Subject: New line card for our modular switch

Hello,

We build modular data-centre switches. Our customers are short of rack space, so we need a line card with 32 QSFP28 ports (SFF-8665) at 100 Gb/s each. We expect to build 4,000 a year.

The chassis is settled. Cards lie flat, one every 45.5 mm, with another card or a blanking plate above. Side grooves hold an edge 3 mm thick and 424 mm wide, 4 mm above the card's underside. Whatever passes through the opening may be 434 mm wide. An upright bar, 6 mm thick front to back, stands at each side of the opening. The bars' inner edges are 436 mm apart and their rear faces 457 mm in front of the fabric connectors' mating plane. Four fabric modules, a 12 V, 60 A power connector and two sockets for 5 mm guide pins meet the card's rear.

One technician must swap a card without tools while the chassis runs. Mating takes up to 400 N, and we allow 50 N on each hand. The card may weigh 6.5 kg. For the cabinet door, nothing built into it may stand more than 60 mm in front of the bars once it is home.

We supply the switch chips: 45 mm square, 150 W, 16 ports each, 105 °C at most. Transceivers give off 3.5 W each and may reach 70 °C. The chassis draws 32 l/s through each slot, front to rear, at up to 40 °C, and can feed it 600 W. Emissions must meet EN 55032 Class A. Plastic sheet and mouldings made for the card must be rated V-0.

Metalwork and cooling parts together should cost under 220 euros a card. We are an electronics assembler with a sheet-metal shop. We won't pay for a press tool for any metal part longer than 200 mm, and final assembly is by hand.

Regards,
Hardware purchasing

---

**What the slot and the hands demand**

Three loads shape the card.
- Seating: 400 N, or 200 N at each side, from 50 N a hand.
- Heat: two chips make 300 W and the transceivers 32 × 3.5 = 112 W. With the processor, memory and converters I budget 509 W, which is 509 / 12 = 42 A.
- Air: 32 l/s carries 509 W away with a mean rise of about 509 / (1.13 × 1,005 × 0.032) = 14 K.

**1. Thirty-two ports in 432 mm**

One row of ports would need 32 × 19.15 = 613 mm. Ports on both faces of the board fail too, because the grooves hold the board only 4 mm above the card's underside. So the ports stand in 16 stacked pairs on top of the board, at 24.5 mm pitch. Each pair shares a cage of 0.25 mm stainless strip and one bought press-fit connector. Each port is 18.65 × 8.8 mm inside.

The board is 3 mm thick and 424 mm wide, so its own edges run in the grooves.

**2. An air inlet above the ports**

The port windows end 32 mm up, which leaves too little upright face for air. I stop the face at 36.5 mm and slope a perforated hood back at 11° to 44 mm. The slope is 39 mm long and takes about 800 hexagonal holes, 2.8 mm across flats: some 54 cm² open. Round holes of 2 to 3 mm in the port wall, the cages and their backs pass air around and between the modules.

**3. No lid**

The next card can serve as the roof. A 1 mm steel lid from the hood to the rear bracket would add 330 × 404 × 1 mm, about 1.05 kg, and bring the card to 6.6 kg. That is over the limit. A gasket of conductive fabric over foam on the hood closes the front seam to the next card. The tray's rear edge turns up 15° so that it rides over the gasket below.

**4. Cooling two 150 W chips**

Each chip gets a 155 × 75 mm sink with a 3 mm copper base and 70 aluminium fins, 27 mm high. About 53 W must travel out to each side of the chip. In plain copper that costs 53 × 0.055 / (2 × 390 × 0.000225) = 17 K, so four flattened heat pipes lie in the base.

The sinks stand side by side without overlapping across the card, so neither breathes the other's exhaust. Shoulder screws seat on a steel backing plate's standoffs, so the springs alone set the load on the chip.

The cages keep plain roofs. Small sinks riding on the sixteen upper modules would cool those better, but they work against the cost aim.

**5. Seating with 50 N a hand**

Jackscrews would be slow and need a tool. A lever at each end hooks behind the chassis bar instead. A hand 68 mm from the pivot, against a hook 14.7 mm from it, gives 50 × 68 / 14.7 = 231 N at each side. The hand's own push comes on top.

The handle folds across the face as a low blade, because one pointing forwards would foul the door. Its top is 6 mm up and the lower ports' floor is 7.25 mm up, so modules pass over it.

On opening, the front flank of the same jaw pushes on the bar's front. Its corner is never more than 15.9 mm from the pivot, which gives at least 214 N a side.

**6. A latch without rattle**

A sprung pawl in each lever wedges under a tooth on the fixed bracket. The tooth slopes by 5°. Its tangent, 0.087, is below the friction of dry metal, so the pawl takes up play and can't be pushed out. The same pawl drops into a notch at 60° and holds the lever open. It is symmetrical, so one casting serves both ends.

**7. Keeping the board straight and safe**

The tray, of 1 mm galvanised steel, has the port wall bent up from it and carries the board on 19 standoffs. Two 2 mm steel rails stiffen the board's sides and take the brackets' tails. A bent bracket crosses the rear, in front of and above the connectors. Pins and screw heads under the board come within 0.6 mm of the tray, so a 0.25 mm polycarbonate film covers it.

**How each family is made**

- Tray, hood and rear bracket: turret punch and press brake, since no long press tool is allowed. This asks for one thickness, bend reliefs and webs about as wide as the sheet is thick.
- Rails: laser and brake.
- Cages, floors, dividers, backs and springs: progressive dies and multi-slide. At 64,000 cages a year these small tools pay.
- Levers, brackets and pawls: zinc die casting, chrome plated, with 1° draft and cored walls.
- Sink bases: blanked copper, grooves milled, chip side ground. Fins: stamped, zipped together and soldered on. Backing plates: pierced and blanked steel.
- Pivot pins: cold headed. Coil springs: wound from wire. Main board: laminated, drilled and plated.
- Processor sink: aluminium extrusion, sawn and milled.
- Light pipes and corner cover: injection moulded. Film and pads: steel-rule die. Gasket: profile cut to length.
- Bought: chips, connectors, guide pins, heat pipes, standoffs, spacers, nuts, screws, push pins, dowels and lamps.

**Order of assembly**

1. Build each cage with its floor, divider and springs. Load the connector and light pipe from behind, then snap on the back.
2. Solder the chips, then press the rear connectors and cages into the board. Fit guide pins, backing plates and sinks.
3. Clinch the standoffs and nuts into the tray and stick in the film.
4. Lower the board 17 mm behind its place, so that the cages clear the tray's 13.5 mm lugs. Slide it forward through the port wall and screw it down.
5. Fit rails, rear bracket and corner cover.
6. Build the ejectors, put them in from the sides and screw them to tray and rails.
7. Fit lamps, hood and gasket. Test with traffic.

**Check against the brief**

- 32 QSFP28 ports: met in number and port size. Traffic at 100 Gb/s is to be tested; the board so far carries only power and management, and its fast lanes and the modules' reset and interrupt lines must still be routed.
- Slot: met in nominal size. With the levers open, what passes between the bars is less than 433 mm wide, of 434 mm allowed. The board edge is 424 × 3 mm; whether the grooves take a board's usual ±10% in thickness is still to be asked of you. The highest screw head is at 44.4 mm, under the next card at 45.5 mm. The hood's top is at 44 mm, and the gasket takes up the last 1.5 mm.
- Rear connectors: met. The shut hooks meet the bars 457 mm in front of the fabric connectors' faces. The guide pins reach 19 mm beyond the power connector and 21 mm beyond the fabric connectors.
- Seating force: met by calculation, 462 N from the hooks before friction, against 400 N. Parting gives at least 428 N. The hands' own force adds 50 N or more to cover friction.
- Swap without tools: met. The pawls are released by finger; their release force and swapping in a running chassis are to be tested.
- Mass: met, 5.58 kg of 6.5 kg.
- Door: met. The handles stand 45 mm in front of the bars, of 60 mm allowed.
- Slot power: met, 509 W of 600 W.
- Switch chips: to be tested. I estimate 95 °C at a 40 °C inlet, against 105 °C.
- Transceivers: to be tested. I estimate 68 °C against 70 °C. This is the thinnest margin on the card and the price of the plain cage roofs. The hottest port must be calculated before release; above 70 °C, the upper roofs need riding sinks and the lower ports larger vents.
- Airflow: to be tested. If all 32 l/s went through the hood, it would pass the holes at about 6 m/s, and the chassis fans must overcome that loss. I must work it out and compare it with your fan curve, which we don't have yet.
- EN 55032 Class A: to be tested. Gasket, spring fingers and small vents serve it.
- V-0: met for the films, light pipes and corner cover by their specified grades; the films' grade must carry the rating at 0.25 mm.
- Cost: not costed; quotes must be set against the 220 euros before tooling. Turret-punched sheet, plain cage roofs, small dies for repeated parts and the common pawl serve it.
- Press tools: met. The longest metal part from a press tool is the 155 mm sink base, under the 200 mm limit.
- Final assembly by hand: met. With rails, ejectors and hood built, steps 4 to 7 only place, screw, stick and plug in.

design.py (build123d, millimetres) builds the pieces and their assembly, and ends with product, the parts list, where each made piece names the folder of its shop programs. Its other words: bodies: what moves as one, the first standing still; joins: how the copies of a body hold; joints: a tree, each at 0 in the pose drawn; after: joints that move first; holds_by: the pair that keeps a setting, or hand, or load; stops: copies that meet at the end of a range; springs: their two ends; cables: drawn only; order: each copy with the way it comes from, and how far; show: about six seconds of the product at work; part_of: the larger machine; yearly: how many are made in a year; spec: the ratings, loads, sizes and flows of such a product; tools: tool points with their payload. Part 1 of 2:

FILE: design.py
"""Line card for a modular switch: 32 QSFP28 ports, two switch chips, two latching ejectors."""
from math import cos, dist, radians, sin, tan

from build123d import *


# Sheet metal and screws
T, R = 1, 1                                   # thickness and inside bend radius
M3, M3_CLEAR, CLINCH_D = 3, 3.4, 4.2          # thread, clearance hole, hole for a clinch nut or standoff
CSK_D, CSK_HOLE, CSK_H = 5, 3.6, 0.7          # seat of an undercut countersunk head
PAN_D, WASHER_D, WASHER_T = 5.6, 6, 0.9       # a toothed and a plain washer together
HEX_AF, HEX_DX, HEX_DY = 2.8, 3.32, 3.84      # honeycomb vents

# Tray, with the port wall bent up from it, and hood
HALF, WALL_HALF, SEAM = 216, 198, 0.4
TRAY_HALF, TRAY_L = 205, 430
EAR_Y, EAR_SWEEP = (3, 52), 20                # ears under the ejector brackets, swept to ride onto the next card's gasket
RAMP_L, RAMP_ANGLE = 6, 15                    # the rear edge is turned up for the same reason
FACE_H, TOP, SLOPE = 36.5, 44, 11
WALL_H = FACE_H - T / cos(radians(SLOPE))
CREST_Y = (TOP - FACE_H) / tan(radians(SLOPE))
ROOF = Plane((0, 0, FACE_H), (1, 0, 0), (0, -sin(radians(SLOPE)), cos(radians(SLOPE))))
FLANGE_L, LUG_L, LUG_W = 6.5, 13.5, 12        # the wall's flange under the hood
HOOD_EDGE, LIP_Y, LIP_L, LIP_ANGLE = 3.5, 58, 9, 20
STEP_HALF, LIP_HALF, LIP_CHAMFER = 210, 206, 6
BUMP_X, BUMP_W, SLIT = -178, 18, 1.5
HOOD_SCREWS = [(x, 8.5) for x in (-172.5, -98, 0, 98, 172.5)]
DIMPLE_X, DIMPLE_Y, DIMPLE_D, DIMPLE_H = 209, 26.5, 6.5, 1.5
GASKET_Y, GASKET_W = 45.5, 13
GASKET_H, GASKET_EDGE = 2.5, 0.5
LAMPS, LAMP_D = [(-206, 28.5), (-206, 24)], 3.2
LEAD_AT, LEAD_PITCH, LEAD_H = (-193, 109), 3, 10      # the lamps' plug on the board
HOOD_VENTS = [(i * HEX_DX, 34 - (j + i % 2 / 2) * HEX_DY) for i in range(-60, 61) for j in range(7)]
HOOD_VENTS = [p for p in HOOD_VENTS if p[1] > 14 or abs(p[0]) < 186 and all(abs(p[0] - x) > 7.5 for x, _ in HOOD_SCREWS)]

# Board
BOARD_Z, BOARD_T, FILM_T = 4, 3, 0.25
DECK = BOARD_Z + BOARD_T
BOARD_FRONT, BOARD_REAR, BOARD_HALF, BOARD_NECK, NECK_Y = 6, 437, 212, 197, 54
PEG_D, PEG_FIT = 1.5, 0.08                    # a connector holds by its many compliant pins; only its two pegs are drawn
BOARD_SCREWS = [(0, 99), (-45, 311)] + [(x, 80) for x in (-171.5, -73.5, 73.5, 171.5)]

# Ports: QSFP28 cage and connector to SFF-8665, measured from the mouth and the board's top
PORT_W, PORT_H, PORT_RISE, PORT_PITCH, MOUTH_Y = 18.65, 8.8, 15.2, 24.5, -3
PORT_X = [(i - 7.5) * PORT_PITCH for i in range(16)]
CAGE_T, CAGE_L = 0.25, 72
CAGE_W, CAGE_H = PORT_W + 2 * CAGE_T, PORT_RISE + PORT_H + 2 * CAGE_T
PORT_Z = [CAGE_T + PORT_H / 2 + rise for rise in (0, PORT_RISE)]
MID_Z = sum(PORT_Z) / 2
STOP_Y, STOP_W, STOP_H = 47, 10, 1.4
FLAP_TIP, FLAP_L, FLAP_W, FLAP_RISE = STOP_Y - 29.9, 12, 4, 4.5
NOSE_Y, NOSE_W, NOSE_H, SLOT_W, SLOT_H, SLOT_L, SLOT_Z = STOP_Y - 2.9, 18.2, 5.35, 16.6, 1.2, 6.5, 3.5
UNDERCUT_W, UNDERCUT_Z, UNDERCUT_END = 15.4, SLOT_Z - 1.9, STOP_Y + 4      # room under each nose for a QSFP module's lower shell
TOWER_Y, TOWER_END, FLOOR_L = STOP_Y + 10.6, 63, 44
TOWER_H, TOWER_VENT = CAGE_H - CAGE_T, (10, 5)           # the press bears on it through the roof; air passes between the ports
PORT_PEGS = [(-8, 53), (8, 53)]                          # behind the undercut and beside the contacts' pins
TAIL_Y, TAIL_W, TAIL_L = (14, 32, 50, 68), 1.06, 2.5     # press-fit tails
TAIL_HOLE, EYE_W, EYE_L, EYE_Z = 1, 0.4, 1.5, -1.1       # a tail's eye lets it give in its plated hole
BACK_Y, WING_L, WING_PLAY, BACK_TAILS = CAGE_L + 2 * CAGE_T, 10, 0.02, (-4, 4)      # the back laps both walls and the roof
BACK_HALF, BACK_H, FLAP_HALF = CAGE_W / 2 + CAGE_T + WING_PLAY, CAGE_H - CAGE_T, PORT_W / 2 - CAGE_T
CATCH_Y, CATCH_W, CATCH_L, CATCH_RISE, CATCH_PLAY = 64.5, 3, 6, 2.5, 0.2      # a tab in each wing snaps into a window in the wall
BACK_VENTS = [((i - 1.5) * 4, MID_Z + (j - 1.5) * 4) for i in range(4) for j in range(4)]
TAILS = [(side * (CAGE_W - CAGE_T) / 2, y) for side in (-1, 1) for y in TAIL_Y] + [(x, BACK_Y - CAGE_T / 2) for x in BACK_TAILS]
TAB_Y, TAB_W = (23, 40), 3                               # tabs that locate floor and divider
REST_Y, REST_L = (18.5, 30.5, 42.5), 1.1                 # tabs in the walls that stand between the divider's leaves
REST_W = PORT_RISE - PORT_H - 2 * CAGE_T
CAGE_VENTS, CAGE_VENT_D = range(10, 55, 6), 3
BAND_T, BAND_R, BAND_L, BAND_GAP = 0.05, 0.4, 7, 0.2
FINGER_W, FINGER_L, FINGER_ROOT, FINGER_RISE, FINGER_PITCH = 2.3, 5, 0.5, 11, 2.9
FINGER_FREE = 4                                          # lanced so many degrees further: the port wall presses them in by 0.5
LINER_Y, LINER_R, LINER_RIM = 0.5, 0.2, 1.5              # the spring inside each port
BOW_W, BOW_L, BOW_H, BOW_ROOT, BOWS_UP = 1.8, 5, 0.25, 2, (-3.1, 3.1)      # its fingers, drawn free: a module presses them in by 0.15
WINDOW_W, WINDOW_H = CAGE_W + 1, CAGE_H + 1
WEB_HOLE, WEB_PITCH = 2, 4
PIPE_X, PIPE, PIPE_END, LED_H = 7, 2, 68.5, 1.2
PIPE_HOLE, RIB_W = 2.2, 0.5
GRILLE, GRILLE_W, GRILLE_H = [((i - 1.5) * 2.7, z) for i in range(4) for z in (-1, 1)], 1.6, 0.9
ARROW = [(-1, -1), (1, -1), (0, 1)]
HOOD_STOPS, HOOD_STOP_L = [(s * (PORT_X[10] + PORT_W / 2), GASKET_Y) for s in (-1, 1)], 12      # a pressed hood lands on two cages' walls

# Side rails
RAIL_X, RAIL_T, RAIL_H, RAIL_Y = 202, 2, 29, (NECK_Y, TRAY_L)
FEET = {-1: (139, 337), 1: (149, 325)}
FOOT_W, FOOT_L, FOOT_HOLE, RELIEF_H = 12, 11.5, 7, 5
TAIL_SCREWS, COVER_SCREW = [(94, 21), (131, 21)], (391, 24.5)
RAIL_NUTS = {-1: TAIL_SCREWS, 1: TAIL_SCREWS + [COVER_SCREW]}

# Rear bracket and the chassis maker's own connectors
REAR_Y, REAR_HALF, REAR_DEPTH, REAR_H = 396, 199.5, 38, 33
PILLAR_W, PILLAR_X = 24, [-169 + 64 * i for i in range(6)]
FABRIC_X = [PILLAR_X[i] for i in (0, 2, 3, 4)]
BAY_X = [(a + b) / 2 for a, b in zip(PILLAR_X, PILLAR_X[1:])]
REAR_WINDOWS = [(x, 40) for x in BAY_X] + [(-186, 10), (177, 28)]
SILL, WINDOW_BACK, LEDGE, TONGUE_W, TONGUE_L = 8, 3, 6, 38, 30
GUIDE_X, GUIDE_Y, GUIDE_W, GUIDE_H, GUIDE_L = (BAY_X[0], BAY_X[4]), 411, 10, 12, 26
GUIDE_PEGS, GUIDE_PEG_D, GUIDE_PEG_PLAY = [(0, -5.5), (0, 15.5)], 2.5, 0.05      # two pegs in the board aim each pin
REAR_SCREWS = [(x, 22) for x in BAY_X[1:4] + [g + d for g in GUIDE_X for d in (-12, 12)]]
CUP_D, CUP_H, ACCESS_D = 6.4, 2.5, 8
POSTS = [(-193, 10), (179, 10)]
REAR_VENTS = [(i * HEX_DX, 5.8 + (j + i % 2 / 2) * HEX_DY) for i in range(-58, 51) for j in range(8)]
REAR_VENTS = [p for p in REAR_VENTS if all(dist(p, s) > 6.6 for s in REAR_SCREWS + POSTS)]
FABRIC_Y, FABRIC_SIZE, FABRIC_PEGS = 423, (PILLAR_W, 34, 31), [(-10, -14), (10, -14)]
POWER_AT, POWER_SIZE, POWER_PEGS = (169, 428), (56, 28, 15), [(-25, -8), (25, -8)]
COVER_T, COVER_WALL, COVER_H = 2, 2.4, 24
COVER_WALLS = [(0, -14, 16, COVER_H), (0, 36, 51, COVER_H), (-34, 39, 51, 16)]           # x, front, back, height
COVER = [(-34, -2, 1), (-20, -2), (-18, -9, 2), (COVER_WALL, -15), (COVER_WALL, 16), (-0.5, 16), (-0.5, 36),
         (COVER_WALL, 36), (COVER_WALL, 51), (-34, 51)]

# Switch chips and their sinks
SINKS, SINK_W, SINK_L, BASE_T = [(-94.5, 162), (90, 202)], 155, 75, 3
CHIP, CHIP_H, PAD, PAD_T = 45, 3.5, 40, 0.1
HEAT_PIPES, HEAT_PIPE = [(0, (i - 1.5) * 10.5) for i in range(4)], (140, 8.3, 2)      # flattened, in grooves under the fins
GROOVE_L, GROOVE_W, GROOVE_Z = 149, 8.4, BASE_T - HEAT_PIPE[2]
BASE_Z = DECK + CHIP_H + PAD_T
FIN_T, FIN_PITCH, FIN_H, SHORT_L = 0.3, 2.2, 27, 47
END_FINS, SHORT_FINS, MIDDLE_FINS = 17, 6, 24
BANDS, BAND_W = [(i - 2.5) * 13.6 for i in range(6)], 6         # top flanges wide enough for the locks
SINK_SCREWS = [(i * (MIDDLE_FINS + SHORT_FINS) * FIN_PITCH / 2, j * 32) for i in (-1, 1) for j in (-1, 1)]
SHOULDER_D, SHOULDER_L, SINK_THREAD, BASE_HOLE = 4.5, 19, 5.5, 4.8
PLATE, WINDOW, PLATE_T = 78, 46, 2            # backing plate
PLATE_Z, PLATE_STANDOFF, PLATE_HOLE = BOARD_Z - FILM_T - PLATE_T, 6, 4.5      # its standoffs pass through the board
SINK_HEAD_Z = PLATE_Z + PLATE_STANDOFF + SHOULDER_L
SINK_SPRING = (7, 1, round(SINK_HEAD_Z - BASE_Z - BASE_T, 2))      # a spring is outside, wire, fitted length

# Processor and its sink
CPU_AT, CPU, CPU_H, CPU_PAD, CPU_PAD_T = (-165, 279), 27, 2.5, 24, 0.25
CPU_SINK_W, CPU_SINK_L, CPU_SINK_H, CPU_BASE, CPU_FINS, CPU_FIN_T = 40, 46, 21, 3, 14, 1
CPU_PINS, CPU_PIN_D, PIN_HOLE, NOTCH_W, PIN_SPRING = [(0, -19.5), (0, 19.5)], 3, 3.2, 7, (4.6, 0.5, 10)

# Ejectors: the right one, measured from its pivot
PIVOT_X, PIVOT_Y, LEVER_Z, LEVER_H, HANDLE_T, BLEND_R, SWING, DRAFT = 207, -15.5, 2, 19, 4, 3, 60, 1
BELLY, BELLY_SLOPE, CORE_AT, CORE_R = 1.8, 30, (0, -38.5), 7.5      # the handle's underside, cored out under the head
HEAD = [(-6.8, -47.5, 2.5), (4.5, -39.5, 20), (11.7, -30.5, 2), (11.7, -10.8, 1), (7.3, -9.9, 1), (7.3, -7.2, 1), (9.3, -5, 2),
        (9.3, 1.8, 2.2), (14.8, -1.6, 0.6), (15.9, -0.2, 0.6), (9.5, 11.4, 10), (-6.8, 7, 7)]
HANDLE = [(-79, -52.8, 3.9), (-2, -52.8, 22), (11, -36, 3), (10, -31), (7, -33), (-6, -33), (-7.5, -40, 6), (-79, -44.6, 3.9)]
POCKET_Z, POCKET_X, POCKET_FRONT, BUTT_Y = (4.6, 16.2), -4.5, -38.5, 0
LEVER_WINDOWS, LEVER_WINDOW_H = [(-7.4, 3), (-18.6, 10)], 9.5
PIVOT_D, PIVOT_PLAY, RIVET_D, RIVET_H = 5, 0.06, 6.4, 1.2
TUBE_D, TUBE_BORE, SET_D, SET_H = 4.2, 3, 6.2, 0.6      # the pin's hollow tail is rolled over onto its own shoulder
PARTING, FLANGE_H, CAST_WALL, TAPPED = 18, 11.2, 3, 7
PAWL_AT, PAWL_Z, PAWL_SWING, PAWL_H = (5.4, -30.6), sum(POCKET_Z) / 2, 5, 11.2
PAWL_PIN, PIN_SEAT, PAWL_BORE = 2.5, 2.48, 2.55
HEEL_X, HEEL_Y, SPIGOT_D, SPIGOT_L, SPIGOT_GAP = -2.5, -5.4, 2.2, 2, 0.55
# Shut, the lever's wall butts on the flange and the pawl wedges under the tooth, whose self-locking slope takes up all play
HUB_R, TOOTH_R, WEDGE = 4.2, 7, tan(radians(5))
PAWL_L = -PAWL_AT[1] + PAWL_H / 2 * tan(radians(DRAFT))
# The pawl's nose has a nib, and is cranked so that it stays behind the floor of the lever's jaw
NOSE = [(0.1, 20, 5), (0.1, 23.4, 1), (2, 26.2, 1), (2, PAWL_L + 2 * WEDGE), (-0.4, PAWL_L - 0.4 * WEDGE), (-0.4, 29.1), (0.4, 28.6),
        (-0.4, 26.4, 3), (-3, 23.2, 2)]
PAWL = [(HEEL_X, -7.2, 0.5), (0, -7.2, 1), (2, -4.6, 2), (8, -3.6, 5), (11.8, -5, 0.5), (10.5, -1, 4), (3, 1, 2), (2, 4, 3), *NOSE, (HEEL_X, 2)]
PAWL_SPRING = (3.5, 0.5, PAWL_AT[0] + HEEL_X - POCKET_X)
# Open, the nib drops into a notch, between a flank that it can climb and the end stop
NOTCH = [tuple(Vector(p).rotate(Axis.Z, SWING))[:2] for p in ((6.7, -2.05), (6, -1.65), (6, 0.4), (10.4, -0.15))]
FLANGE = [(-7, 16), (-7, BUTT_Y), (-HUB_R, BUTT_Y), (-HUB_R, -HUB_R, 4), (HUB_R, -HUB_R, 4), (HUB_R, (HUB_R - PAWL_AT[0]) * WEDGE),
          (TOOTH_R, (TOOTH_R - PAWL_AT[0]) * WEDGE), (TOOTH_R, 2.7, 5.5), *NOTCH, (5.6, 12.5, 2), (9, 12.5, 1), (9, 16)]
BRACKET_SCREWS, TAIL_T, TAIL_END, TAIL_Z = [(210.5, 13), (210.5, 40)], 3.5, 138, (12, 27)
TAIL_CLEAR = 4                                # the rail stands on the board, whose thickness varies
LAP_X, LAP_Z = 195.5, (2.5, 33)               # a rib behind the port wall closes the seam

# Outside lines of the bent sections
TRAY_LINE = [(TRAY_L + RAMP_L * cos(radians(RAMP_ANGLE)), RAMP_L * sin(radians(RAMP_ANGLE))), (TRAY_L, 0), (0, 0), (0, WALL_H),
             (LUG_L * cos(radians(SLOPE)), WALL_H + LUG_L * sin(radians(SLOPE)))]
HOOD_LINE = [(0, PARTING + SEAM), (0, FACE_H), (CREST_Y, TOP), (LIP_Y, TOP),
             (LIP_Y + LIP_L * cos(radians(LIP_ANGLE)), TOP - LIP_L * sin(radians(LIP_ANGLE)))]
REAR_LINE = [(TONGUE_L, CUP_H), (0, CUP_H), (0, REAR_H), (REAR_DEPTH, REAR_H)]
CAGE_LINE = [(-CAGE_W / 2, 0), (-CAGE_W / 2, CAGE_H), (CAGE_W / 2, CAGE_H), (CAGE_W / 2, 0)]
BACK_LINE = [(-BACK_HALF, BACK_Y - WING_L), (-BACK_HALF, BACK_Y), (BACK_HALF, BACK_Y), (BACK_HALF, BACK_Y - WING_L)]
FLAP_LINE = [(BACK_Y, 0), (BACK_Y, CAGE_H + CAGE_T), (BACK_Y - WING_L, CAGE_H + CAGE_T)]
DIVIDER_LINE = [(TOWER_Y - 0.2, CAGE_T + PORT_H), (0, CAGE_T + PORT_H), (0, CAGE_T + PORT_RISE), (FLOOR_L, CAGE_T + PORT_RISE)]
BAND_LINE = [(-BAND_GAP / 2, -BAND_T), (-CAGE_W / 2 - BAND_T, -BAND_T), (-CAGE_W / 2 - BAND_T, CAGE_H + BAND_T),
             (CAGE_W / 2 + BAND_T, CAGE_H + BAND_T), (CAGE_W / 2 + BAND_T, -BAND_T), (BAND_GAP / 2, -BAND_T)]
LINER_LINE = [(-BAND_GAP / 2, -PORT_H / 2), (-PORT_W / 2, -PORT_H / 2), (-PORT_W / 2, PORT_H / 2),
              (PORT_W / 2, PORT_H / 2), (PORT_W / 2, -PORT_H / 2), (BAND_GAP / 2, -PORT_H / 2)]
BOW_LINE = [(0, 0), (BOW_ROOT, 0), (BOW_ROOT + BOW_L / 2, BOW_H), (BOW_ROOT + BOW_L, 0)]
FOOT_LINE = [(-FOOT_L, 0), (0, 0), (0, RAIL_H)]

FOOT_SCREWS = [(side * (RAIL_X - FOOT_HOLE), y) for side in FEET for y in FEET[side]]
STANDOFFS = BOARD_SCREWS + FOOT_SCREWS + [(x, REAR_Y + y) for x, y in REAR_SCREWS + POSTS]
UP = (Align.CENTER, Align.CENTER, Align.MIN)
DOWN = (Align.CENTER, Align.CENTER, Align.MAX)
AHEAD = (Align.CENTER, Align.MIN)
CUT = Mode.SUBTRACT


def about(places, offsets):
    return [(x + dx, y + dy) for x, y in places for dx, dy in offsets]


def both_sides(right):
    """An outline from its right half."""
    return right + [(-x, *rest) for x, *rest in reversed(right)]


def rounded(corners):
    """A polygon; a corner's third number is its radius."""
    with BuildSketch() as shape:
        Polygon(*[c[:2] for c in corners], align=None)
        for x, y, *radius in corners:
            if radius:
                fillet(shape.vertices().sort_by_distance((x, y, 0))[0], radius[0])
    return shape.sketch


def drafted(corners, height):
    """An outline extruded up or down from the parting plane z = 0, with draft."""
    with BuildPart() as prism:
        extrude(rounded(corners), amount=height)
        draft(prism.faces().filter_by(Plane.XY, reverse=True), Plane.XY, DRAFT if height > 0 else -DRAFT)
    return prism.part


def bent(line, t=T, r=R):
    """The section of a bent sheet, from its outside line."""
    a, b, c = (Vector(p) for p in line[:3])
    with BuildSketch() as section:
        with BuildLine():
            FilletPolyline(*line, radius=r + t)
            offset(amount=t, side=Side.LEFT if (b - a).cross(c - b).Z > 0 else Side.RIGHT)
        make_face()
    return section.sketch


def lance(roots, width, length, rise, t):
    """Tabs, cut on three sides and turned up at their roots, which lie in the sheet's middle plane."""
    with Locations(*roots):
        Box(width, length, t, align=(*AHEAD, Align.CENTER), mode=CUT)
    with Locations(*[root.location * Rot(rise, 0, 0) for root in roots]):
        Box(width, length, t, align=(*AHEAD, Align.CENTER))


def dimple(plane, places, d, h):
    """Cups pressed down into a sheet whose top is the plane, each with a screw hole."""
    for depth, mode in ((T, Mode.ADD), (0, CUT)):
        with Locations(*[plane.location * Pos(x, y, -depth) for x, y in places]):
            Cone(d / 2, d / 2 + h, h, align=DOWN, mode=mode)
    with Locations(*[plane.location * Pos(x, y) for x, y in places]):
        Hole(M3_CLEAR / 2, h + T)


def perforated(sheet, plane, places):
    """The sheet with honeycomb holes in the panel whose top is the plane."""
    hexagon = RegularPolygon(HEX_AF / 2, 6, major_radius=False).wire()
    faces = list(sheet.faces())
    for level in (plane, plane.offset(-T)):
        skin = max((f for f in faces if f.is_coplanar(level) or f.is_coplanar(level.reverse())), key=lambda f: f.area)
        faces.remove(skin)
        faces.append(Face(skin.outer_wire(), skin.inner_wires() + [level.location * Pos(p) * hexagon for p in places]))
    walls = Shell.extrude(hexagon, (0, 0, -T)).faces()
    return Solid(Shell(faces + [plane.location * Pos(p) * wall for p in places for wall in walls]))


TRAY_PLAN = both_sides([(HALF, EAR_Y[0]), (HALF, EAR_Y[1]), (TRAY_HALF, EAR_Y[1] + EAR_SWEEP), (TRAY_HALF, TRAY_L - T)])
HOOD_PLAN = both_sides([(HALF, 0), (HALF, EAR_Y[1]), (STEP_HALF, EAR_Y[1]), (STEP_HALF, LIP_Y - 1), (LIP_HALF, LIP_Y - 1),
                        (LIP_HALF, HOOD_LINE[-1][0] - LIP_CHAMFER), (LIP_HALF - LIP_CHAMFER, HOOD_LINE[-1][0])])
BOARD_PLAN = both_sides([(BOARD_NECK, BOARD_FRONT), (BOARD_NECK, NECK_Y, 1), (BOARD_HALF, NECK_Y), (BOARD_HALF, BOARD_REAR - 6),
                         (BOARD_HALF - 3, BOARD_REAR)])
FILM_PLAN = both_sides([(BOARD_NECK, BOARD_FRONT, 2), (BOARD_NECK, NECK_Y, 2), (TRAY_HALF - 1, NECK_Y, 2), (TRAY_HALF - 1, TRAY_L - 1, 2)])
FILM_HOLE = 7
MOUTHS = [(x, MOUTH_Y) for x in PORT_X]
WEB_HOLES = [(x + PORT_PITCH / 2, DECK + MID_Z + (j - 2.5) * WEB_PITCH) for x in PORT_X[:-1] for j in range(6)]
GUIDES = [(x, GUIDE_Y) for x in GUIDE_X]
FIXING_HOLES = STANDOFFS + GUIDES
PEG_HOLES = about(MOUTHS, PORT_PEGS) + about([(x, FABRIC_Y) for x in FABRIC_X], FABRIC_PEGS) + about([POWER_AT], POWER_PEGS)

def make_tray():
    with BuildPart() as tray:
        with BuildSketch(Plane.YZ):
            add(bent(TRAY_LINE[1:]))
        extrude(amount=WALL_HALF, both=True)
        with Locations((0, TRAY_L - T)):
            Box(2 * TRAY_HALF, T, T, align=(*AHEAD, Align.MIN), mode=CUT)
        with BuildSketch(Plane.YZ):
            add(bent(TRAY_LINE[:2] + [(TRAY_L - T, 0)]))
        extrude(amount=TRAY_HALF, both=True)
        with BuildSketch():
            Polygon(*TRAY_PLAN, align=None)
        extrude(amount=T)
        with BuildSketch(ROOF):
            with Locations((0, FLANGE_L)):
                Rectangle(2 * HALF, LUG_L, align=AHEAD)
            with Locations(*HOOD_SCREWS):
                Rectangle(LUG_W, 2 * LUG_L, mode=CUT)
        extrude(amount=-3 * T, mode=CUT)
        with BuildSketch(Plane.XZ):
            with Locations(*[(x, DECK + MID_Z) for x in PORT_X]):
                Rectangle(WINDOW_W, WINDOW_H)
            with Locations(*WEB_HOLES):
                Circle(WEB_HOLE / 2)
        extrude(amount=-T, mode=CUT)
        with Locations(ROOF.offset(-T)), Locations(*HOOD_SCREWS):
            Hole(CLINCH_D / 2, T)
        with Locations(*STANDOFFS):
            Hole(CLINCH_D / 2, T)
        with Locations(*[Location((x, y, 0), (180, 0, 0)) for x, y in both_sides(BRACKET_SCREWS)]):
            CounterSinkHole(CSK_HOLE / 2, CSK_D / 2, T, 90)
    return tray.part


def make_hood():
    with BuildPart() as hood:
        with BuildSketch(Plane.YZ):
            add(bent(HOOD_LINE))
        extrude(amount=HALF, both=True)
        with BuildSketch():
            Polygon(*HOOD_PLAN, align=None)
            with Locations((BUMP_X, LIP_Y - 1)):
                Rectangle(BUMP_W + 2 * SLIT, 2 * LIP_L, align=AHEAD, mode=CUT)
        extrude(amount=TOP, mode=Mode.INTERSECT)
        with Locations((BUMP_X, LIP_Y - 1, TOP)):
            Box(BUMP_W, LIP_L + 1, T, align=(*AHEAD, Align.MAX))
        with Locations(ROOF), Locations((0, HOOD_EDGE)):
            Box(2 * (WALL_HALF + SEAM), FACE_H, 2 * FACE_H, align=(Align.CENTER, Align.MAX, Align.CENTER), mode=CUT)
        dimple(ROOF, both_sides([(DIMPLE_X, DIMPLE_Y)]), DIMPLE_D, DIMPLE_H)
        with Locations(ROOF), Locations(*HOOD_SCREWS):
            CounterSinkHole(CSK_HOLE / 2, CSK_D / 2, T, 90)
        with Locations(Plane.XZ), Locations(*LAMPS):
            Hole(LAMP_D / 2, T)
        with Locations(Plane.XY.offset(TOP)), Locations(*HOOD_STOPS):
            Hole(CLINCH_D / 2, T)
    return perforated(hood.part, ROOF, HOOD_VENTS)


def make_rail(side):
    with BuildPart() as rail:
        with BuildSketch(Plane.YZ):
            with Locations((RAIL_Y[0], 0)):
                Rectangle(RAIL_Y[1] - RAIL_Y[0], RAIL_H, align=Align.MIN)
            with Locations(*[(y, 0) for y in FEET[side]]):
                Rectangle(FOOT_W + 2 * SLIT, RELIEF_H, align=AHEAD, mode=CUT)
            with Locations(*[(y, z - DECK) for y, z in RAIL_NUTS[side]]):
                Circle(CLINCH_D / 2, mode=CUT)
        extrude(amount=-RAIL_T)
        with BuildSketch(*[Plane.XZ.offset(-y) for y in FEET[side]]):
            add(bent(FOOT_LINE[:2] + [(0, RELIEF_H)], RAIL_T, RAIL_T))
        extrude(amount=FOOT_W / 2, both=True)
        with Locations(*[(-FOOT_HOLE, y) for y in FEET[side]]):
            Hole(M3_CLEAR / 2)
    return rail.part if side > 0 else rail.part.mirror(Plane.YZ)


def make_rear_bracket():
    with BuildPart() as bracket:
        with BuildSketch(Plane.YZ):
            add(bent(REAR_LINE))
        extrude(amount=REAR_HALF, both=True)
        with BuildSketch():
            with Locations((0, LEDGE)):
                Rectangle(2 * REAR_HALF, TONGUE_L, align=AHEAD)
            with Locations(*[(x, 0) for x in BAY_X]):
                Rectangle(TONGUE_W, TONGUE_L, align=AHEAD, mode=CUT)
            with Locations(*[(x, LEDGE) for x in GUIDE_X]):
                Rectangle(GUIDE_W + SEAM, TONGUE_L, align=AHEAD)
        extrude(amount=SILL, mode=CUT)
        with BuildSketch(Plane.XZ):
            for x, width in REAR_WINDOWS:
                with Locations((x, SILL)):
                    Rectangle(width, REAR_H, align=AHEAD)
        extrude(amount=-WINDOW_BACK, mode=CUT)
        dimple(Plane.XY.offset(CUP_H + T), REAR_SCREWS, CUP_D, CUP_H)
        with Locations((*POSTS[0], REAR_H)):
            CounterSinkHole(CSK_HOLE / 2, CSK_D / 2, T, 90)
        with BuildSketch(Plane.XY.offset(REAR_H)):
            with Locations(POSTS[1]):
                Circle(M3_CLEAR / 2)
            with Locations(*REAR_SCREWS):
                Circle(ACCESS_D / 2)
        extrude(amount=-T, mode=CUT)
    return perforated(bracket.part, Plane.XY.offset(REAR_H), REAR_VENTS)


def make_corner_cover():
    with BuildPart() as cover:
        with BuildSketch():
            add(rounded(COVER))
        extrude(amount=COVER_T)
        for x, front, back, height in COVER_WALLS:
            add(drafted([(x, front), (x + COVER_WALL, front), (x + COVER_WALL, back), (x, back)], -height))
        with Locations((POSTS[1][0] - RAIL_X, POSTS[1][1])):
            Hole(M3_CLEAR / 2)
        with BuildSketch(Plane.YZ):
            with Locations((COVER_SCREW[0] - REAR_Y, COVER_SCREW[1] - DECK - REAR_H)):
                Circle(M3_CLEAR / 2)
                Polygon(*both_sides([(M3_CLEAR / 2 + 0.5, -COVER_H), (M3_CLEAR / 2, 0)]), align=None)
        extrude(amount=COVER_WALL, mode=CUT)
    return cover.part


def gasket_section():
    """A low D, which a tray can ride over from either side."""
    with BuildSketch() as section:
        with BuildLine():
            crown = ThreePointArc((-GASKET_W / 2, GASKET_EDGE), (0, GASKET_H), (GASKET_W / 2, GASKET_EDGE))
            Polyline(crown @ 0, (-GASKET_W / 2, 0), (GASKET_W / 2, 0), crown @ 1)
        make_face()
    return section.sketch


def make_gasket():
    with BuildPart() as gasket:
        with BuildSketch(Plane.YZ):
            add(gasket_section())
        extrude(amount=HALF, both=True)
    return gasket.part


def flat(outline, t, *holes):
    """A flat piece; each set of holes is a diameter and its places."""
    with BuildPart() as piece:
        with BuildSketch():
            add(rounded(outline))
            for d, places in holes:
                with Locations(*places):
                    Circle(d / 2, mode=CUT)
        extrude(amount=t)
    return piece.part


def oblong(w, l, r):
    return both_sides([(w / 2, -l / 2, r), (w / 2, l / 2, r)])


BASE_PLAN, PLATE_PLAN, PLATE_WINDOW = oblong(SINK_W, SINK_L, 1.5), oblong(PLATE, PLATE, 5), oblong(WINDOW, WINDOW, 3)


def make_board():
    return flat(BOARD_PLAN, BOARD_T, (M3_CLEAR, FIXING_HOLES), (PIN_HOLE, about([CPU_AT], CPU_PINS)), (PLATE_HOLE, about(SINKS, SINK_SCREWS)),
                (PEG_D, PEG_HOLES), (GUIDE_PEG_D, about(GUIDES, GUIDE_PEGS)), (TAIL_HOLE, about(MOUTHS, TAILS)))


def make_insulator():
    return flat(FILM_PLAN, FILM_T, (FILM_HOLE, STANDOFFS))


TAIL = [(-TAIL_W / 2, 0), (-TAIL_W / 2, 0.5 - TAIL_L), (-0.25, -TAIL_L), (0.25, -TAIL_L), (TAIL_W / 2, 0.5 - TAIL_L), (TAIL_W / 2, 0)]
STOP_L, FLAP_ROOT = STOP_H + CAGE_T / 2, FLAP_TIP - FLAP_L * cos(radians(FLAP_RISE))


def cage_tail():
    with BuildSketch() as tail:
        Polygon(*TAIL, align=None)
        with Locations((0, EYE_Z)):
            SlotOverall(EYE_L, EYE_W, rotation=90, mode=CUT)
    return tail.sketch


def module_stop(roof):
    lance([Plane((0, STOP_Y + CAGE_T / 2, roof + CAGE_T / 2), (-1, 0, 0), (0, 0, -1))], STOP_W, STOP_L, 90, CAGE_T)


def in_walls(y, z, half=CAGE_W / 2):
    return [Plane((side * (half - CAGE_T / 2), y, z), (0, 0, side), (-side, 0, 0)) for side in (-1, 1)]


def make_cage():
    with BuildPart() as cage:
        with BuildSketch(Plane.XZ):
            add(bent(CAGE_LINE, CAGE_T, CAGE_T))
        extrude(amount=-CAGE_L)
        with BuildSketch(Plane.YZ.offset(PORT_W / 2), Plane.YZ.offset(-CAGE_W / 2)):
            with Locations(*[(y, 0) for y in TAIL_Y]):
                add(cage_tail())
        extrude(amount=CAGE_T)
        with BuildSketch(Plane.YZ):
            with Locations(*[(y, MID_Z) for y in CAGE_VENTS]):
                Circle(CAGE_VENT_D / 2)
            with Locations(*[(y, 0) for y in TAB_Y]):
                Rectangle(TAB_W, 2 * CAGE_T)
            with Locations((0, MID_Z)):
                Rectangle(2 * CAGE_T, TAB_W)
            with Locations((CATCH_Y + CATCH_L / 2, MID_Z)):
                Rectangle(CATCH_L + CATCH_PLAY, CATCH_W + 2 * CATCH_PLAY)
            Rectangle(2 * BAND_L, 2 * CAGE_T)
        extrude(amount=CAGE_W / 2, both=True, mode=CUT)
        lance([root for z in PORT_Z for root in in_walls(FLAP_ROOT, z)], FLAP_W, FLAP_L, FLAP_RISE, CAGE_T)
        lance([root for y in REST_Y for root in in_walls(y, MID_Z)], REST_W, REST_L, 90, CAGE_T)
        module_stop(CAGE_H - CAGE_T)
    return cage.part


def make_cage_back():
    with BuildPart() as back:
        with BuildSketch():
            add(bent(BACK_LINE, CAGE_T, CAGE_T))
        extrude(amount=BACK_H)
        with BuildSketch(Plane.YZ):
            add(bent(FLAP_LINE, CAGE_T, CAGE_T))
        extrude(amount=FLAP_HALF, both=True)
        with BuildSketch(Plane.XZ.offset(-BACK_Y)):
            with Locations(*[(x, 0) for x in BACK_TAILS]):
                add(cage_tail())
        extrude(amount=CAGE_T)
        with Locations(Plane.XZ.offset(-BACK_Y)), Locations(*BACK_VENTS):
            Hole(CAGE_VENT_D / 2, 2 * CAGE_T)
        lance(in_walls(CATCH_Y, MID_Z, BACK_HALF), CATCH_W, CATCH_L, CATCH_RISE, CAGE_T)
    return back.part


FLOOR_PLAN = both_sides([(PORT_W / 2, 0)] + [p for y in TAB_Y for p in (
    (PORT_W / 2, y - TAB_W / 2), (CAGE_W / 2, y - TAB_W / 2), (CAGE_W / 2, y + TAB_W / 2), (PORT_W / 2, y + TAB_W / 2))] + [(PORT_W / 2, FLOOR_L)])


def make_cage_floor():
    return flat(FLOOR_PLAN, CAGE_T)


def make_cage_divider():
    with BuildPart() as divider:
        with BuildSketch(Plane.YZ):
            add(bent(DIVIDER_LINE, CAGE_T, CAGE_T))
        extrude(amount=PORT_W / 2, both=True)
        face = Plane.XZ.shift_origin((0, 0, MID_Z))
        with BuildSketch(face):
            Rectangle(CAGE_W, TAB_W)
        extrude(amount=-CAGE_T)
        with BuildSketch(face):
            with Locations(*GRILLE):
                Rectangle(GRILLE_W, GRILLE_H)
            with Locations(Pos(-PIPE_X, 0), Pos(PIPE_X, 0) * Rot(0, 0, 180)):
                Polygon(*ARROW, align=None)
        extrude(amount=-CAGE_T, mode=CUT)
        module_stop(CAGE_T + PORT_H)
    return divider.part


FINGERS_ACROSS = [(i - 2.5) * FINGER_PITCH for i in range(6)]
FINGERS_UP = [MID_Z + (i - 3.5) * FINGER_PITCH for i in range(8)]


def make_cage_spring():
    with BuildPart() as band:
        with BuildSketch(Plane.XZ):
            add(bent(BAND_LINE, BAND_T, BAND_R))
        extrude(amount=-BAND_L)
        roots = [Plane((x, FINGER_ROOT, MID_Z + s * (CAGE_H + BAND_T) / 2), (s, 0, 0), (0, 0, s)) for s in (-1, 1) for x in FINGERS_ACROSS]
        roots += [Plane((s * (CAGE_W + BAND_T) / 2, FINGER_ROOT, z), (0, 0, -s), (s, 0, 0)) for s in (-1, 1) for z in FINGERS_UP]
        lance(roots, FINGER_W, FINGER_L, FINGER_RISE, BAND_T)
    return band.part


def make_port_spring():
    """A rim inside the mouth, with bowed fingers that centre and earth a module; their tips slide on the cage."""
    with BuildPart() as liner:
        with BuildSketch(Plane.XZ):
            add(bent(LINER_LINE, BAND_T, LINER_R))
        extrude(amount=-LINER_RIM)
        roots = [Plane((x, 0, s * PORT_H / 2), (0, 1, 0), (-s, 0, 0)) for s in (-1, 1) for x in FINGERS_ACROSS]
        roots += [Plane((s * PORT_W / 2, 0, z), (0, 1, 0), (0, 0, s)) for s in (-1, 1) for z in BOWS_UP]
        with BuildSketch(*roots):
            add(bent(BOW_LINE, BAND_T, LINER_R))
        extrude(amount=BOW_W / 2, both=True)
    return liner.part


def make_light_pipe():
    """Two pipes, each with a mirror facet over its lamp and crush ribs in the connector; a tail reaches to the cage's back"""
    with BuildPart() as pipe:
        with BuildSketch():
            with Locations((-PIPE_X, PIPE_END - PIPE / 2), (PIPE_X, PIPE_END - PIPE / 2)):
                Rectangle(PIPE, PIPE)
        extrude(amount=LED_H + PIPE / 2 - MID_Z, taper=DRAFT)
        with BuildSketch(Plane.YZ.offset(-PIPE_X), Plane.YZ.offset(PIPE_X)):
            Polygon((2 * CAGE_T, 0), (PIPE_END, 0), (PIPE_END - PIPE, PIPE), (2 * CAGE_T, PIPE), align=None)
        extrude(amount=PIPE / 2, both=True)
        with Locations((0, TOWER_END)):
            Box(2 * PIPE_X, PIPE, 0.75 * PIPE, align=(*AHEAD, Align.MIN))
            Box(PIPE, CAGE_L - TOWER_END, 0.75 * PIPE, align=(*AHEAD, Align.MIN))
        with Locations((-PIPE_X, TOWER_Y), (PIPE_X, TOWER_Y)):
            Box(PIPE_HOLE + PEG_FIT, TOWER_END - TOWER_Y, RIB_W, align=(*AHEAD, Align.MIN))
            Box(RIB_W, TOWER_END - TOWER_Y, PIPE_HOLE + PEG_FIT / 2, align=(*AHEAD, Align.MIN))
    return pipe.part

def make_port_connector():
    with BuildPart() as connector:
        with Locations((0, TOWER_Y)):
            Box(NOSE_W, TOWER_END - TOWER_Y, TOWER_H, align=(*AHEAD, Align.MIN))
        with Locations((0, 0, MID_Z)):
            Box(TOWER_VENT[0], 2 * CAGE_L, TOWER_VENT[1], mode=CUT)
        with Locations((0, NOSE_Y, 0), (0, NOSE_Y, PORT_RISE)):
            Box(NOSE_W, TOWER_Y - NOSE_Y, NOSE_H, align=(*AHEAD, Align.MIN))
            with Locations((0, 0, SLOT_Z)):
                Box(SLOT_W, 2 * SLOT_L, SLOT_H, mode=CUT)
            Box(UNDERCUT_W, UNDERCUT_END - NOSE_Y, UNDERCUT_Z, align=(*AHEAD, Align.MIN), mode=CUT)
        with Locations((-PIPE_X, 0, MID_Z - PIPE / 2), (PIPE_X, 0, MID_Z - PIPE / 2)):
            Box(PIPE_HOLE, 2 * CAGE_L, PIPE_HOLE, align=UP, mode=CUT)
        with Locations(*PORT_PEGS):
            Cylinder((PEG_D + PEG_FIT) / 2, TAIL_L, align=DOWN)
    return connector.part


def make_rear_connector(size, pegs, columns, rows):
    with BuildPart() as connector:
        Box(*size, align=UP)
        with BuildSketch(connector.faces().sort_by(Axis.Y)[-1]):
            with GridLocations(size[2] / rows, size[0] / columns, rows, columns):
                Rectangle(size[2] / rows - 2, size[0] / columns - 2)
        extrude(amount=-7, mode=CUT)
        with Locations(*pegs):
            Cylinder((PEG_D + PEG_FIT) / 2, TAIL_L, align=DOWN)
    return connector.part


def make_guide_pin():
    with BuildPart() as guide:
        with Locations((0, -8)):
            Box(GUIDE_W, GUIDE_L, GUIDE_H, align=(*AHEAD, Align.MIN))
        with Locations(Location((0, GUIDE_L - 8, 7), (-90, 0, 0))):
            Cylinder(2.5, 26, align=UP)
            with Locations((0, 0, 26)):
                Cone(2.5, 0.5, 6, align=UP)
        with Locations(*GUIDE_PEGS):
            Cylinder((GUIDE_PEG_D - GUIDE_PEG_PLAY) / 2, TAIL_L, align=DOWN)
        Hole(M3 / 2)
    return guide.part


def make_sink_base():
    with BuildPart() as base:
        add(flat(BASE_PLAN, BASE_T, (BASE_HOLE, SINK_SCREWS)))
        with BuildSketch(Plane.XY.offset(GROOVE_Z)):
            with Locations(*HEAT_PIPES):
                SlotOverall(GROOVE_L, GROOVE_W)
        extrude(amount=BASE_T, mode=CUT)
    return base.part


def make_heat_pipe():
    length, width, height = HEAT_PIPE
    with BuildPart() as pipe:
        with BuildSketch(Plane.YZ):
            SlotOverall(width, height, align=AHEAD)
        extrude(amount=length / 2, both=True)
    return pipe.part


def fin_bands(length):
    return [x for x in BANDS if abs(x) < length / 2]


def make_fins(count, length):
    """Zipped plates, stacked along z, with a foot below and narrow flanges on top."""
    with BuildPart() as fins:
        with BuildSketch():
            Rectangle(length, FIN_T, align=AHEAD)
            with Locations(*[(x, FIN_H - FIN_T) for x in fin_bands(length)]):
                Rectangle(BAND_W, FIN_T, align=AHEAD)
        extrude(amount=count * FIN_PITCH)
        with Locations(*[(0, 0, i * FIN_PITCH) for i in range(count)]):
            Box(length, FIN_H, FIN_T, align=(*AHEAD, Align.MIN))
    return fins.part


def make_backing(t, hole):
    """The frame under a switch chip, or the film that insulates it"""
    with BuildPart() as frame:
        add(flat(PLATE_PLAN, t, (hole, SINK_SCREWS)))
        with BuildSketch():
            add(rounded(PLATE_WINDOW))
        extrude(amount=t, mode=CUT)
    return frame.part


def make_backing_plate():
    return make_backing(PLATE_T, CLINCH_D)


def make_plate_film():
    return make_backing(FILM_T, PLATE_HOLE)


def make_pad(size, t):
    return flat(oblong(size, size, 1), t)


def make_chip(size, height):
    with BuildPart() as chip:
        Box(size, size, height / 2, align=UP)
        Box(size - 3, size - 3, height, align=UP)
    return chip.part


CPU_FIN_X = [(i / (CPU_FINS - 1) - 0.5) * (CPU_SINK_W - CPU_FIN_T) for i in range(CPU_FINS)]


def make_processor_sink():
    with BuildPart() as sink:
        with BuildSketch(Plane.XZ):
            Rectangle(CPU_SINK_W, CPU_BASE, align=AHEAD)
            with Locations(*[(x, 0) for x in CPU_FIN_X]):
                Rectangle(CPU_FIN_T, CPU_SINK_H, align=AHEAD)
        extrude(amount=CPU_SINK_L / 2, both=True)
        with BuildSketch(Plane.XY.offset(CPU_BASE)):
            with Locations(*[(x, 2 * y) for x, y in CPU_PINS]):
                SlotCenterToCenter(2 * CPU_PINS[1][1], NOTCH_W, rotation=90)
        extrude(amount=CPU_SINK_H, mode=CUT)
        with Locations(*CPU_PINS):
            Hole(PIN_HOLE / 2)
    return sink.part


def lever_pocket(reach):
    """The room between the lever's cheeks, open to the outside and to the rear, with the wall's two windows."""
    with BuildPart() as pocket:
        with BuildSketch(Plane.YZ.offset(POCKET_X)):
            with Locations((POCKET_FRONT, POCKET_Z[0])):
                Rectangle(60, POCKET_Z[1] - POCKET_Z[0], align=Align.MIN)
        extrude(amount=reach, taper=-DRAFT)
        with BuildSketch(Plane.YZ.offset(POCKET_X)):
            with Locations((BUTT_Y, POCKET_Z[0])):
                Rectangle(20, POCKET_Z[1] - POCKET_Z[0], align=Align.MIN)
            for y, width in LEVER_WINDOWS:
                with Locations((y, PAWL_Z)):
                    Rectangle(width, LEVER_WINDOW_H)
        extrude(amount=-2.5)
        with Locations(Location((POCKET_X, PAWL_AT[1] + HEEL_Y, PAWL_Z), (0, 90, 0))):
            Cone(SPIGOT_D / 2 + 0.1, SPIGOT_D / 2, PAWL_SPRING[2] - SPIGOT_L - SPIGOT_GAP, align=UP, mode=CUT)
    return pocket.part


def lever_blend():
    """The fillet between the head's nose and the flat top of the handle."""
    with BuildPart() as blend:
        add(drafted(HEAD[:3] + [(HEAD[2][0], -20, 2), (HEAD[0][0], -20, 2)], LEVER_H / 2))
        Box(200, 200, HANDLE_T, align=UP)
        fillet(blend.faces().filter_by(Plane.XY).sort_by(Axis.Z)[1].inner_wires()[0].edges(), BLEND_R)
        with BuildSketch():
            add(rounded(HANDLE))
            offset(amount=-1.2)
        extrude(amount=LEVER_H / 2, mode=Mode.INTERSECT)
    return blend.part


def make_lever(side, machined=True):
    with BuildPart() as lever:
        with BuildSketch():
            add(rounded(HANDLE))
        extrude(amount=HANDLE_T, taper=2 * DRAFT)
        fillet(lever.edges().group_by(Axis.Z)[-1], 1)
        extrude(lever.faces().sort_by(Axis.Z)[0], amount=BELLY, taper=BELLY_SLOPE)
        with Locations(CORE_AT):
            Cone(CORE_R + 1, CORE_R, BELLY, align=DOWN, mode=CUT)
        add(drafted(HEAD, LEVER_H))
        fillet(lever.edges().group_by(Axis.Z)[-1], 0.25)
        add(lever_blend())
        add(lever_pocket(25), mode=CUT)
        with Locations((0, 0, 0), (0, 0, LEVER_H)):
            Cylinder(RIVET_D / 2 + 0.2, 2 * RIVET_H, mode=CUT)
        if machined:
            Hole(PIVOT_D / 2)
            with Locations(PAWL_AT):
                Hole(PIN_SEAT / 2)
    return lever.part if side > 0 else lever.part.mirror(Plane.YZ)


def make_pawl(machined=True):
    with BuildPart() as pawl:
        add(drafted(PAWL, PAWL_H / 2))
        Cone(0.8, 0.95, PAWL_H / 2, align=UP, mode=CUT)
        mirror(about=Plane.XY)
        with Locations(Location((HEEL_X - SPIGOT_L, HEEL_Y, 0), (0, 90, 0))):
            Cylinder(SPIGOT_D / 2, SPIGOT_L + 1, align=UP)
        if machined:
            Hole(PAWL_BORE / 2)
    return pawl.part


TUBE_L = round(SET_H * (SET_D ** 2 - TUBE_BORE ** 2) / (TUBE_D ** 2 - TUBE_BORE ** 2), 2)


def make_pivot_pin(staked=True):
    shank = PIVOT_D - PIVOT_PLAY
    with BuildPart() as pin:
        Cylinder(RIVET_D / 2, RIVET_H, align=UP)
        fillet(pin.edges().sort_by(Axis.Z)[-1], 0.4)
        Cylinder(shank / 2, LEVER_H - 2 * RIVET_H, align=DOWN)
        with Locations((0, 0, 2 * RIVET_H - LEVER_H)):
            Cylinder((SET_D if staked else TUBE_D) / 2, SET_H if staked else TUBE_L, align=DOWN)
            Cylinder(TUBE_BORE / 2, TUBE_L, align=DOWN, mode=CUT)
    return pin.part


HOOD_SEAT = ROOF.location * Pos(DIMPLE_X, DIMPLE_Y, -DIMPLE_H - T)
LAMP_Y = T + CAST_WALL


def make_ejector_bracket(side, machined=True):
    """Walls and a deck that close the face's end, a flange for the lever and a tail along the rail."""
    inner, rear, parting = WALL_HALF + SEAM, EAR_Y[1], Plane.XY.offset(PARTING)
    post = (HOOD_SEAT.position.X, HOOD_SEAT.position.Y + 1)

    def boss(x, y, r):
        return [(x - r, y - r, r - 0.4), (HALF - 1, y - r), (HALF - 1, y + r), (x - r, y + r, r - 0.4)]

    def walls(front):
        return [(inner, front), (HALF, front, 1), (HALF, rear, 1), (RAIL_X, rear), (RAIL_X, rear - CAST_WALL),
                (HALF - CAST_WALL, rear - CAST_WALL, 1), (HALF - CAST_WALL, LAMP_Y, 1), (inner, LAMP_Y)]

    with BuildPart() as bracket:
        with Locations(parting):
            add(drafted(walls(T), TOP - PARTING))
        with BuildSketch(Plane.YZ):
            add(rounded([(T, 0), (T, WALL_H + T * tan(radians(SLOPE)), R), (CREST_Y, TOP - T), (LIP_Y, TOP - T), (LIP_Y, 0)]))
        extrude(amount=HALF, mode=Mode.INTERSECT)
        with Locations(HOOD_SEAT):
            Cone(DIMPLE_D / 2 + SEAM, DIMPLE_D / 2 + SEAM + 2 * DIMPLE_H, 2 * DIMPLE_H, align=UP, mode=CUT)
        with Locations(parting):
            for z in LAP_Z:
                add(drafted([(LAP_X, T), (inner + T, T), (inner + T, LAMP_Y), (LAP_X, LAMP_Y)], z - PARTING))
            add(drafted(walls(0), T - PARTING))
            add(drafted([(RAIL_X, 2), (HALF - 2, 2), (HALF - 2, rear - 2), (RAIL_X, rear - 2)], -2.5))
            for z in TAIL_Z:
                add(drafted([(RAIL_X, rear - 2), (RAIL_X + TAIL_T, rear - 2), (RAIL_X + TAIL_T, TAIL_END, 1), (RAIL_X, TAIL_END)], z - PARTING))
            with Locations((PIVOT_X, PIVOT_Y)):
                add(drafted(FLANGE, -FLANGE_H))
            for x, y in BRACKET_SCREWS:
                add(drafted(boss(x, y, 3.4), T - PARTING))
        with Locations(*[(x, y, PARTING) for x, y in BRACKET_SCREWS]):
            Cone(1.7, 2, PARTING - T - TAPPED, align=DOWN, mode=CUT)
        with Locations(*[(x, y, T) for x, y in BRACKET_SCREWS]):
            Cone(1, 0.75, TAPPED - 1, align=UP, mode=CUT)
        with BuildSketch(parting.offset(-FLANGE_H)):
            with Locations((PIVOT_X - 2.5, PIVOT_Y + 9.8)):
                SlotOverall(10, 4, rotation=90)
        extrude(amount=FLANGE_H - 2.5, taper=2 * DRAFT, mode=CUT)
        with BuildPart():
            with Locations(parting):
                add(drafted(boss(*post, 4.4), TOP - PARTING))
            split(bisect_by=Plane(HOOD_SEAT), keep=Keep.BOTTOM)
        with Locations((*post, PARTING - 2.5)):
            Cone(2.8, 2.3, 18, align=UP, mode=CUT)
        with Locations((PIVOT_X, PIVOT_Y, PARTING - FLANGE_H)):
            Cone(2.2, 1.8, FLANGE_H, align=UP, mode=CUT)
        if machined:
            with Locations((PIVOT_X, PIVOT_Y)):
                Hole(PIVOT_D / 2)
            with Locations(HOOD_SEAT):
                Hole(M3 / 2, TAPPED)
            with Locations(*[(x, y, T) for x, y in BRACKET_SCREWS]):
                Hole(M3 / 2, TAPPED)
            with Locations(Plane.YZ.offset(RAIL_X)), Locations(*TAIL_SCREWS):
                Hole(TAIL_CLEAR / 2, TAIL_T)
            if side < 0:
                with Locations(Plane.XZ), Locations(*[(-x, z) for x, z in LAMPS]):
                    Hole(LAMP_D / 2, LAMP_Y)
    return bracket.part if side > 0 else bracket.part.mirror(Plane.YZ)


def make_spring(outer, wire, length):
    with BuildPart() as spring:
        Cylinder(outer / 2, length, align=UP)
        Hole(outer / 2 - wire)
    return spring.part


def make_standoff(length):
    with BuildPart() as standoff:
        Cylinder(CLINCH_D / 2, length, align=UP)
        Hole(M3 / 2)
    return standoff.part


def make_clinch_nut():
    with BuildPart() as nut:
        Cylinder(3.15, 1.5, align=UP)
        Cylinder(CLINCH_D / 2, 0.9, align=DOWN)
        Hole(M3 / 2)
    return nut.part


def turned(*profile, recess=0):
    """A bought round part from its radii and heights, top first; a screw has a cross recess."""
    with BuildPart() as part:
        with BuildSketch(Plane.XZ):
            Polygon((0, profile[0][1]), *profile, (0, profile[-1][1]), align=None)
        revolve(axis=Axis.Z)
        if recess:
            with Locations(*[Location((0, 0, profile[0][1]), (0, 0, a)) for a in (0, 90)]):
                Box(recess, recess / 4, recess / 2.5, align=DOWN, mode=CUT)
    return part.part


PAN_HEAD = [(1.6, 2.4), (2.4, 1.9), (PAN_D / 2, 1), (PAN_D / 2, 0)]


def make_pan_screw(length):
    return turned(*PAN_HEAD, (M3 / 2, 0), (M3 / 2, -length), recess=2.8)


def make_washer_screw():
    return turned(*about([(0, WASHER_T)], PAN_HEAD), (WASHER_D / 2, WASHER_T), (WASHER_D / 2, 0), (M3 / 2, 0), (M3 / 2, WASHER_T - 8), recess=2.8)


def make_flat_screw(length):
    return turned((CSK_D / 2, 0), (CSK_HOLE / 2, -CSK_H), (M3 / 2, -CSK_H), (M3 / 2, -length), recess=2.4)


CPU_SINK_Z = DECK + CPU_H + CPU_PAD_T
PIN_HEAD_Z = CPU_SINK_Z + CPU_BASE + PIN_SPRING[2]
POST_H = REAR_H - T
COVER_SEAT = COVER_WALL - (DECK + REAR_H - COVER_SCREW[1] - PAN_D / 2) * tan(radians(DRAFT))


def make_sink_screw():
    return turned((3, 3), (3.75, 2), (3.75, 0), (SHOULDER_D / 2, 0), (SHOULDER_D / 2, -SHOULDER_L), (M3 / 2, -SHOULDER_L),
                  (M3 / 2, -SHOULDER_L - SINK_THREAD), recess=3.6)


def make_push_pin():
    grip = PIN_HEAD_Z - BOARD_Z
    return turned((3, 1.5), (3, 0), (CPU_PIN_D / 2, 0), (CPU_PIN_D / 2, -grip), (2, -grip), (1, -grip - 2.4))


def make_post():
    with BuildPart() as post:
        with BuildSketch():
            RegularPolygon(2.75, 6, major_radius=False)
        extrude(amount=POST_H)
        Cylinder(M3 / 2, 6, align=DOWN)
        with Locations((0, 0, POST_H)):
            Hole(M3 / 2, 8)
    return post.part


def make_lamp():
    with BuildPart() as lamp:
        add(turned((0.15, 5.16), (1.1, 4.7), (1.5, 3.66), (1.5, 1), (1.9, 1), (1.9, 0)))
        Box(3, 0.5, 4, align=DOWN)
    return lamp.part


def ejector(side, x=0, y=0, z=0):
    """A point of the right (1) or left (-1) ejector, measured from its pivot and its underside."""
    return (side * (PIVOT_X + x), PIVOT_Y + y, LEVER_Z + z)


SPRING_Y = PAWL_AT[1] + HEEL_Y
HANDS = {"left": -1, "right": 1}

if __name__ == "__main__":
    screw_6, screw_8, washer_screw, flat_4, flat_6 = make_pan_screw(6), make_pan_screw(8), make_washer_screw(), make_flat_screw(4), make_flat_screw(6)
    standoff, plate_standoff, hood_standoff, nut = *map(make_standoff, (BOARD_Z, PLATE_STANDOFF, HOOD_STOP_L)), make_clinch_nut()
    cage, back, floor, divider, band = make_cage(), make_cage_back(), make_cage_floor(), make_cage_divider(), make_cage_spring()
    connector, pipe, liner, heat_pipe = make_port_connector(), make_light_pipe(), make_port_spring(), make_heat_pipe()
    fabric, guide, post, lamp = make_rear_connector(FABRIC_SIZE, FABRIC_PEGS, 4, 5), make_guide_pin(), make_post(), make_lamp()
    chip, pad, base, plate, film = make_chip(CHIP, CHIP_H), make_pad(PAD, PAD_T), make_sink_base(), make_backing_plate(), make_plate_film()
    end_fins, short_fins, middle_fins = make_fins(END_FINS, SINK_L), make_fins(SHORT_FINS, SHORT_L), make_fins(MIDDLE_FINS, SINK_L)
    sink_screw, sink_spring, push_pin, pin_spring = make_sink_screw(), make_spring(*SINK_SPRING), make_push_pin(), make_spring(*PIN_SPRING)
    pawl, pawl_spring, pivot_pin = make_pawl(), make_spring(*PAWL_SPRING), make_pivot_pin()
    dowel = turned((1, 18), (PAWL_PIN / 2, 17.6), (PAWL_PIN / 2, 0.4), (1, 0))
    ports = [Pos(x, y, DECK) for x, y in MOUTHS]

    def stacks(*firsts):
        return [Plane((x + (n - MIDDLE_FINS / 2) * FIN_PITCH, y, BASE_Z + BASE_T), (0, 1, 0), (1, 0, 0)).location for x, y in SINKS for n in firsts]

    assembly = Compound(children=[
        Pos() * make_tray(),  # Tray-1
        *[Pos(x, y) * standoff for x, y in STANDOFFS],  # Standoff
        *[ROOF.location * Location((x, y, -2 * T), (180, 0, 0)) * nut for x, y in HOOD_SCREWS],  # Hood nut
        Pos(0, 0, T) * make_insulator(),  # Insulator-1
        Pos(0, 0, BOARD_Z) * make_board(),  # Main board-1
        *[port * connector for port in ports],  # Port connector
        *[port * Pos(0, 0, MID_Z - PIPE / 2) * pipe for port in ports],  # Light pipe
        *[port * cage for port in ports],  # Cage
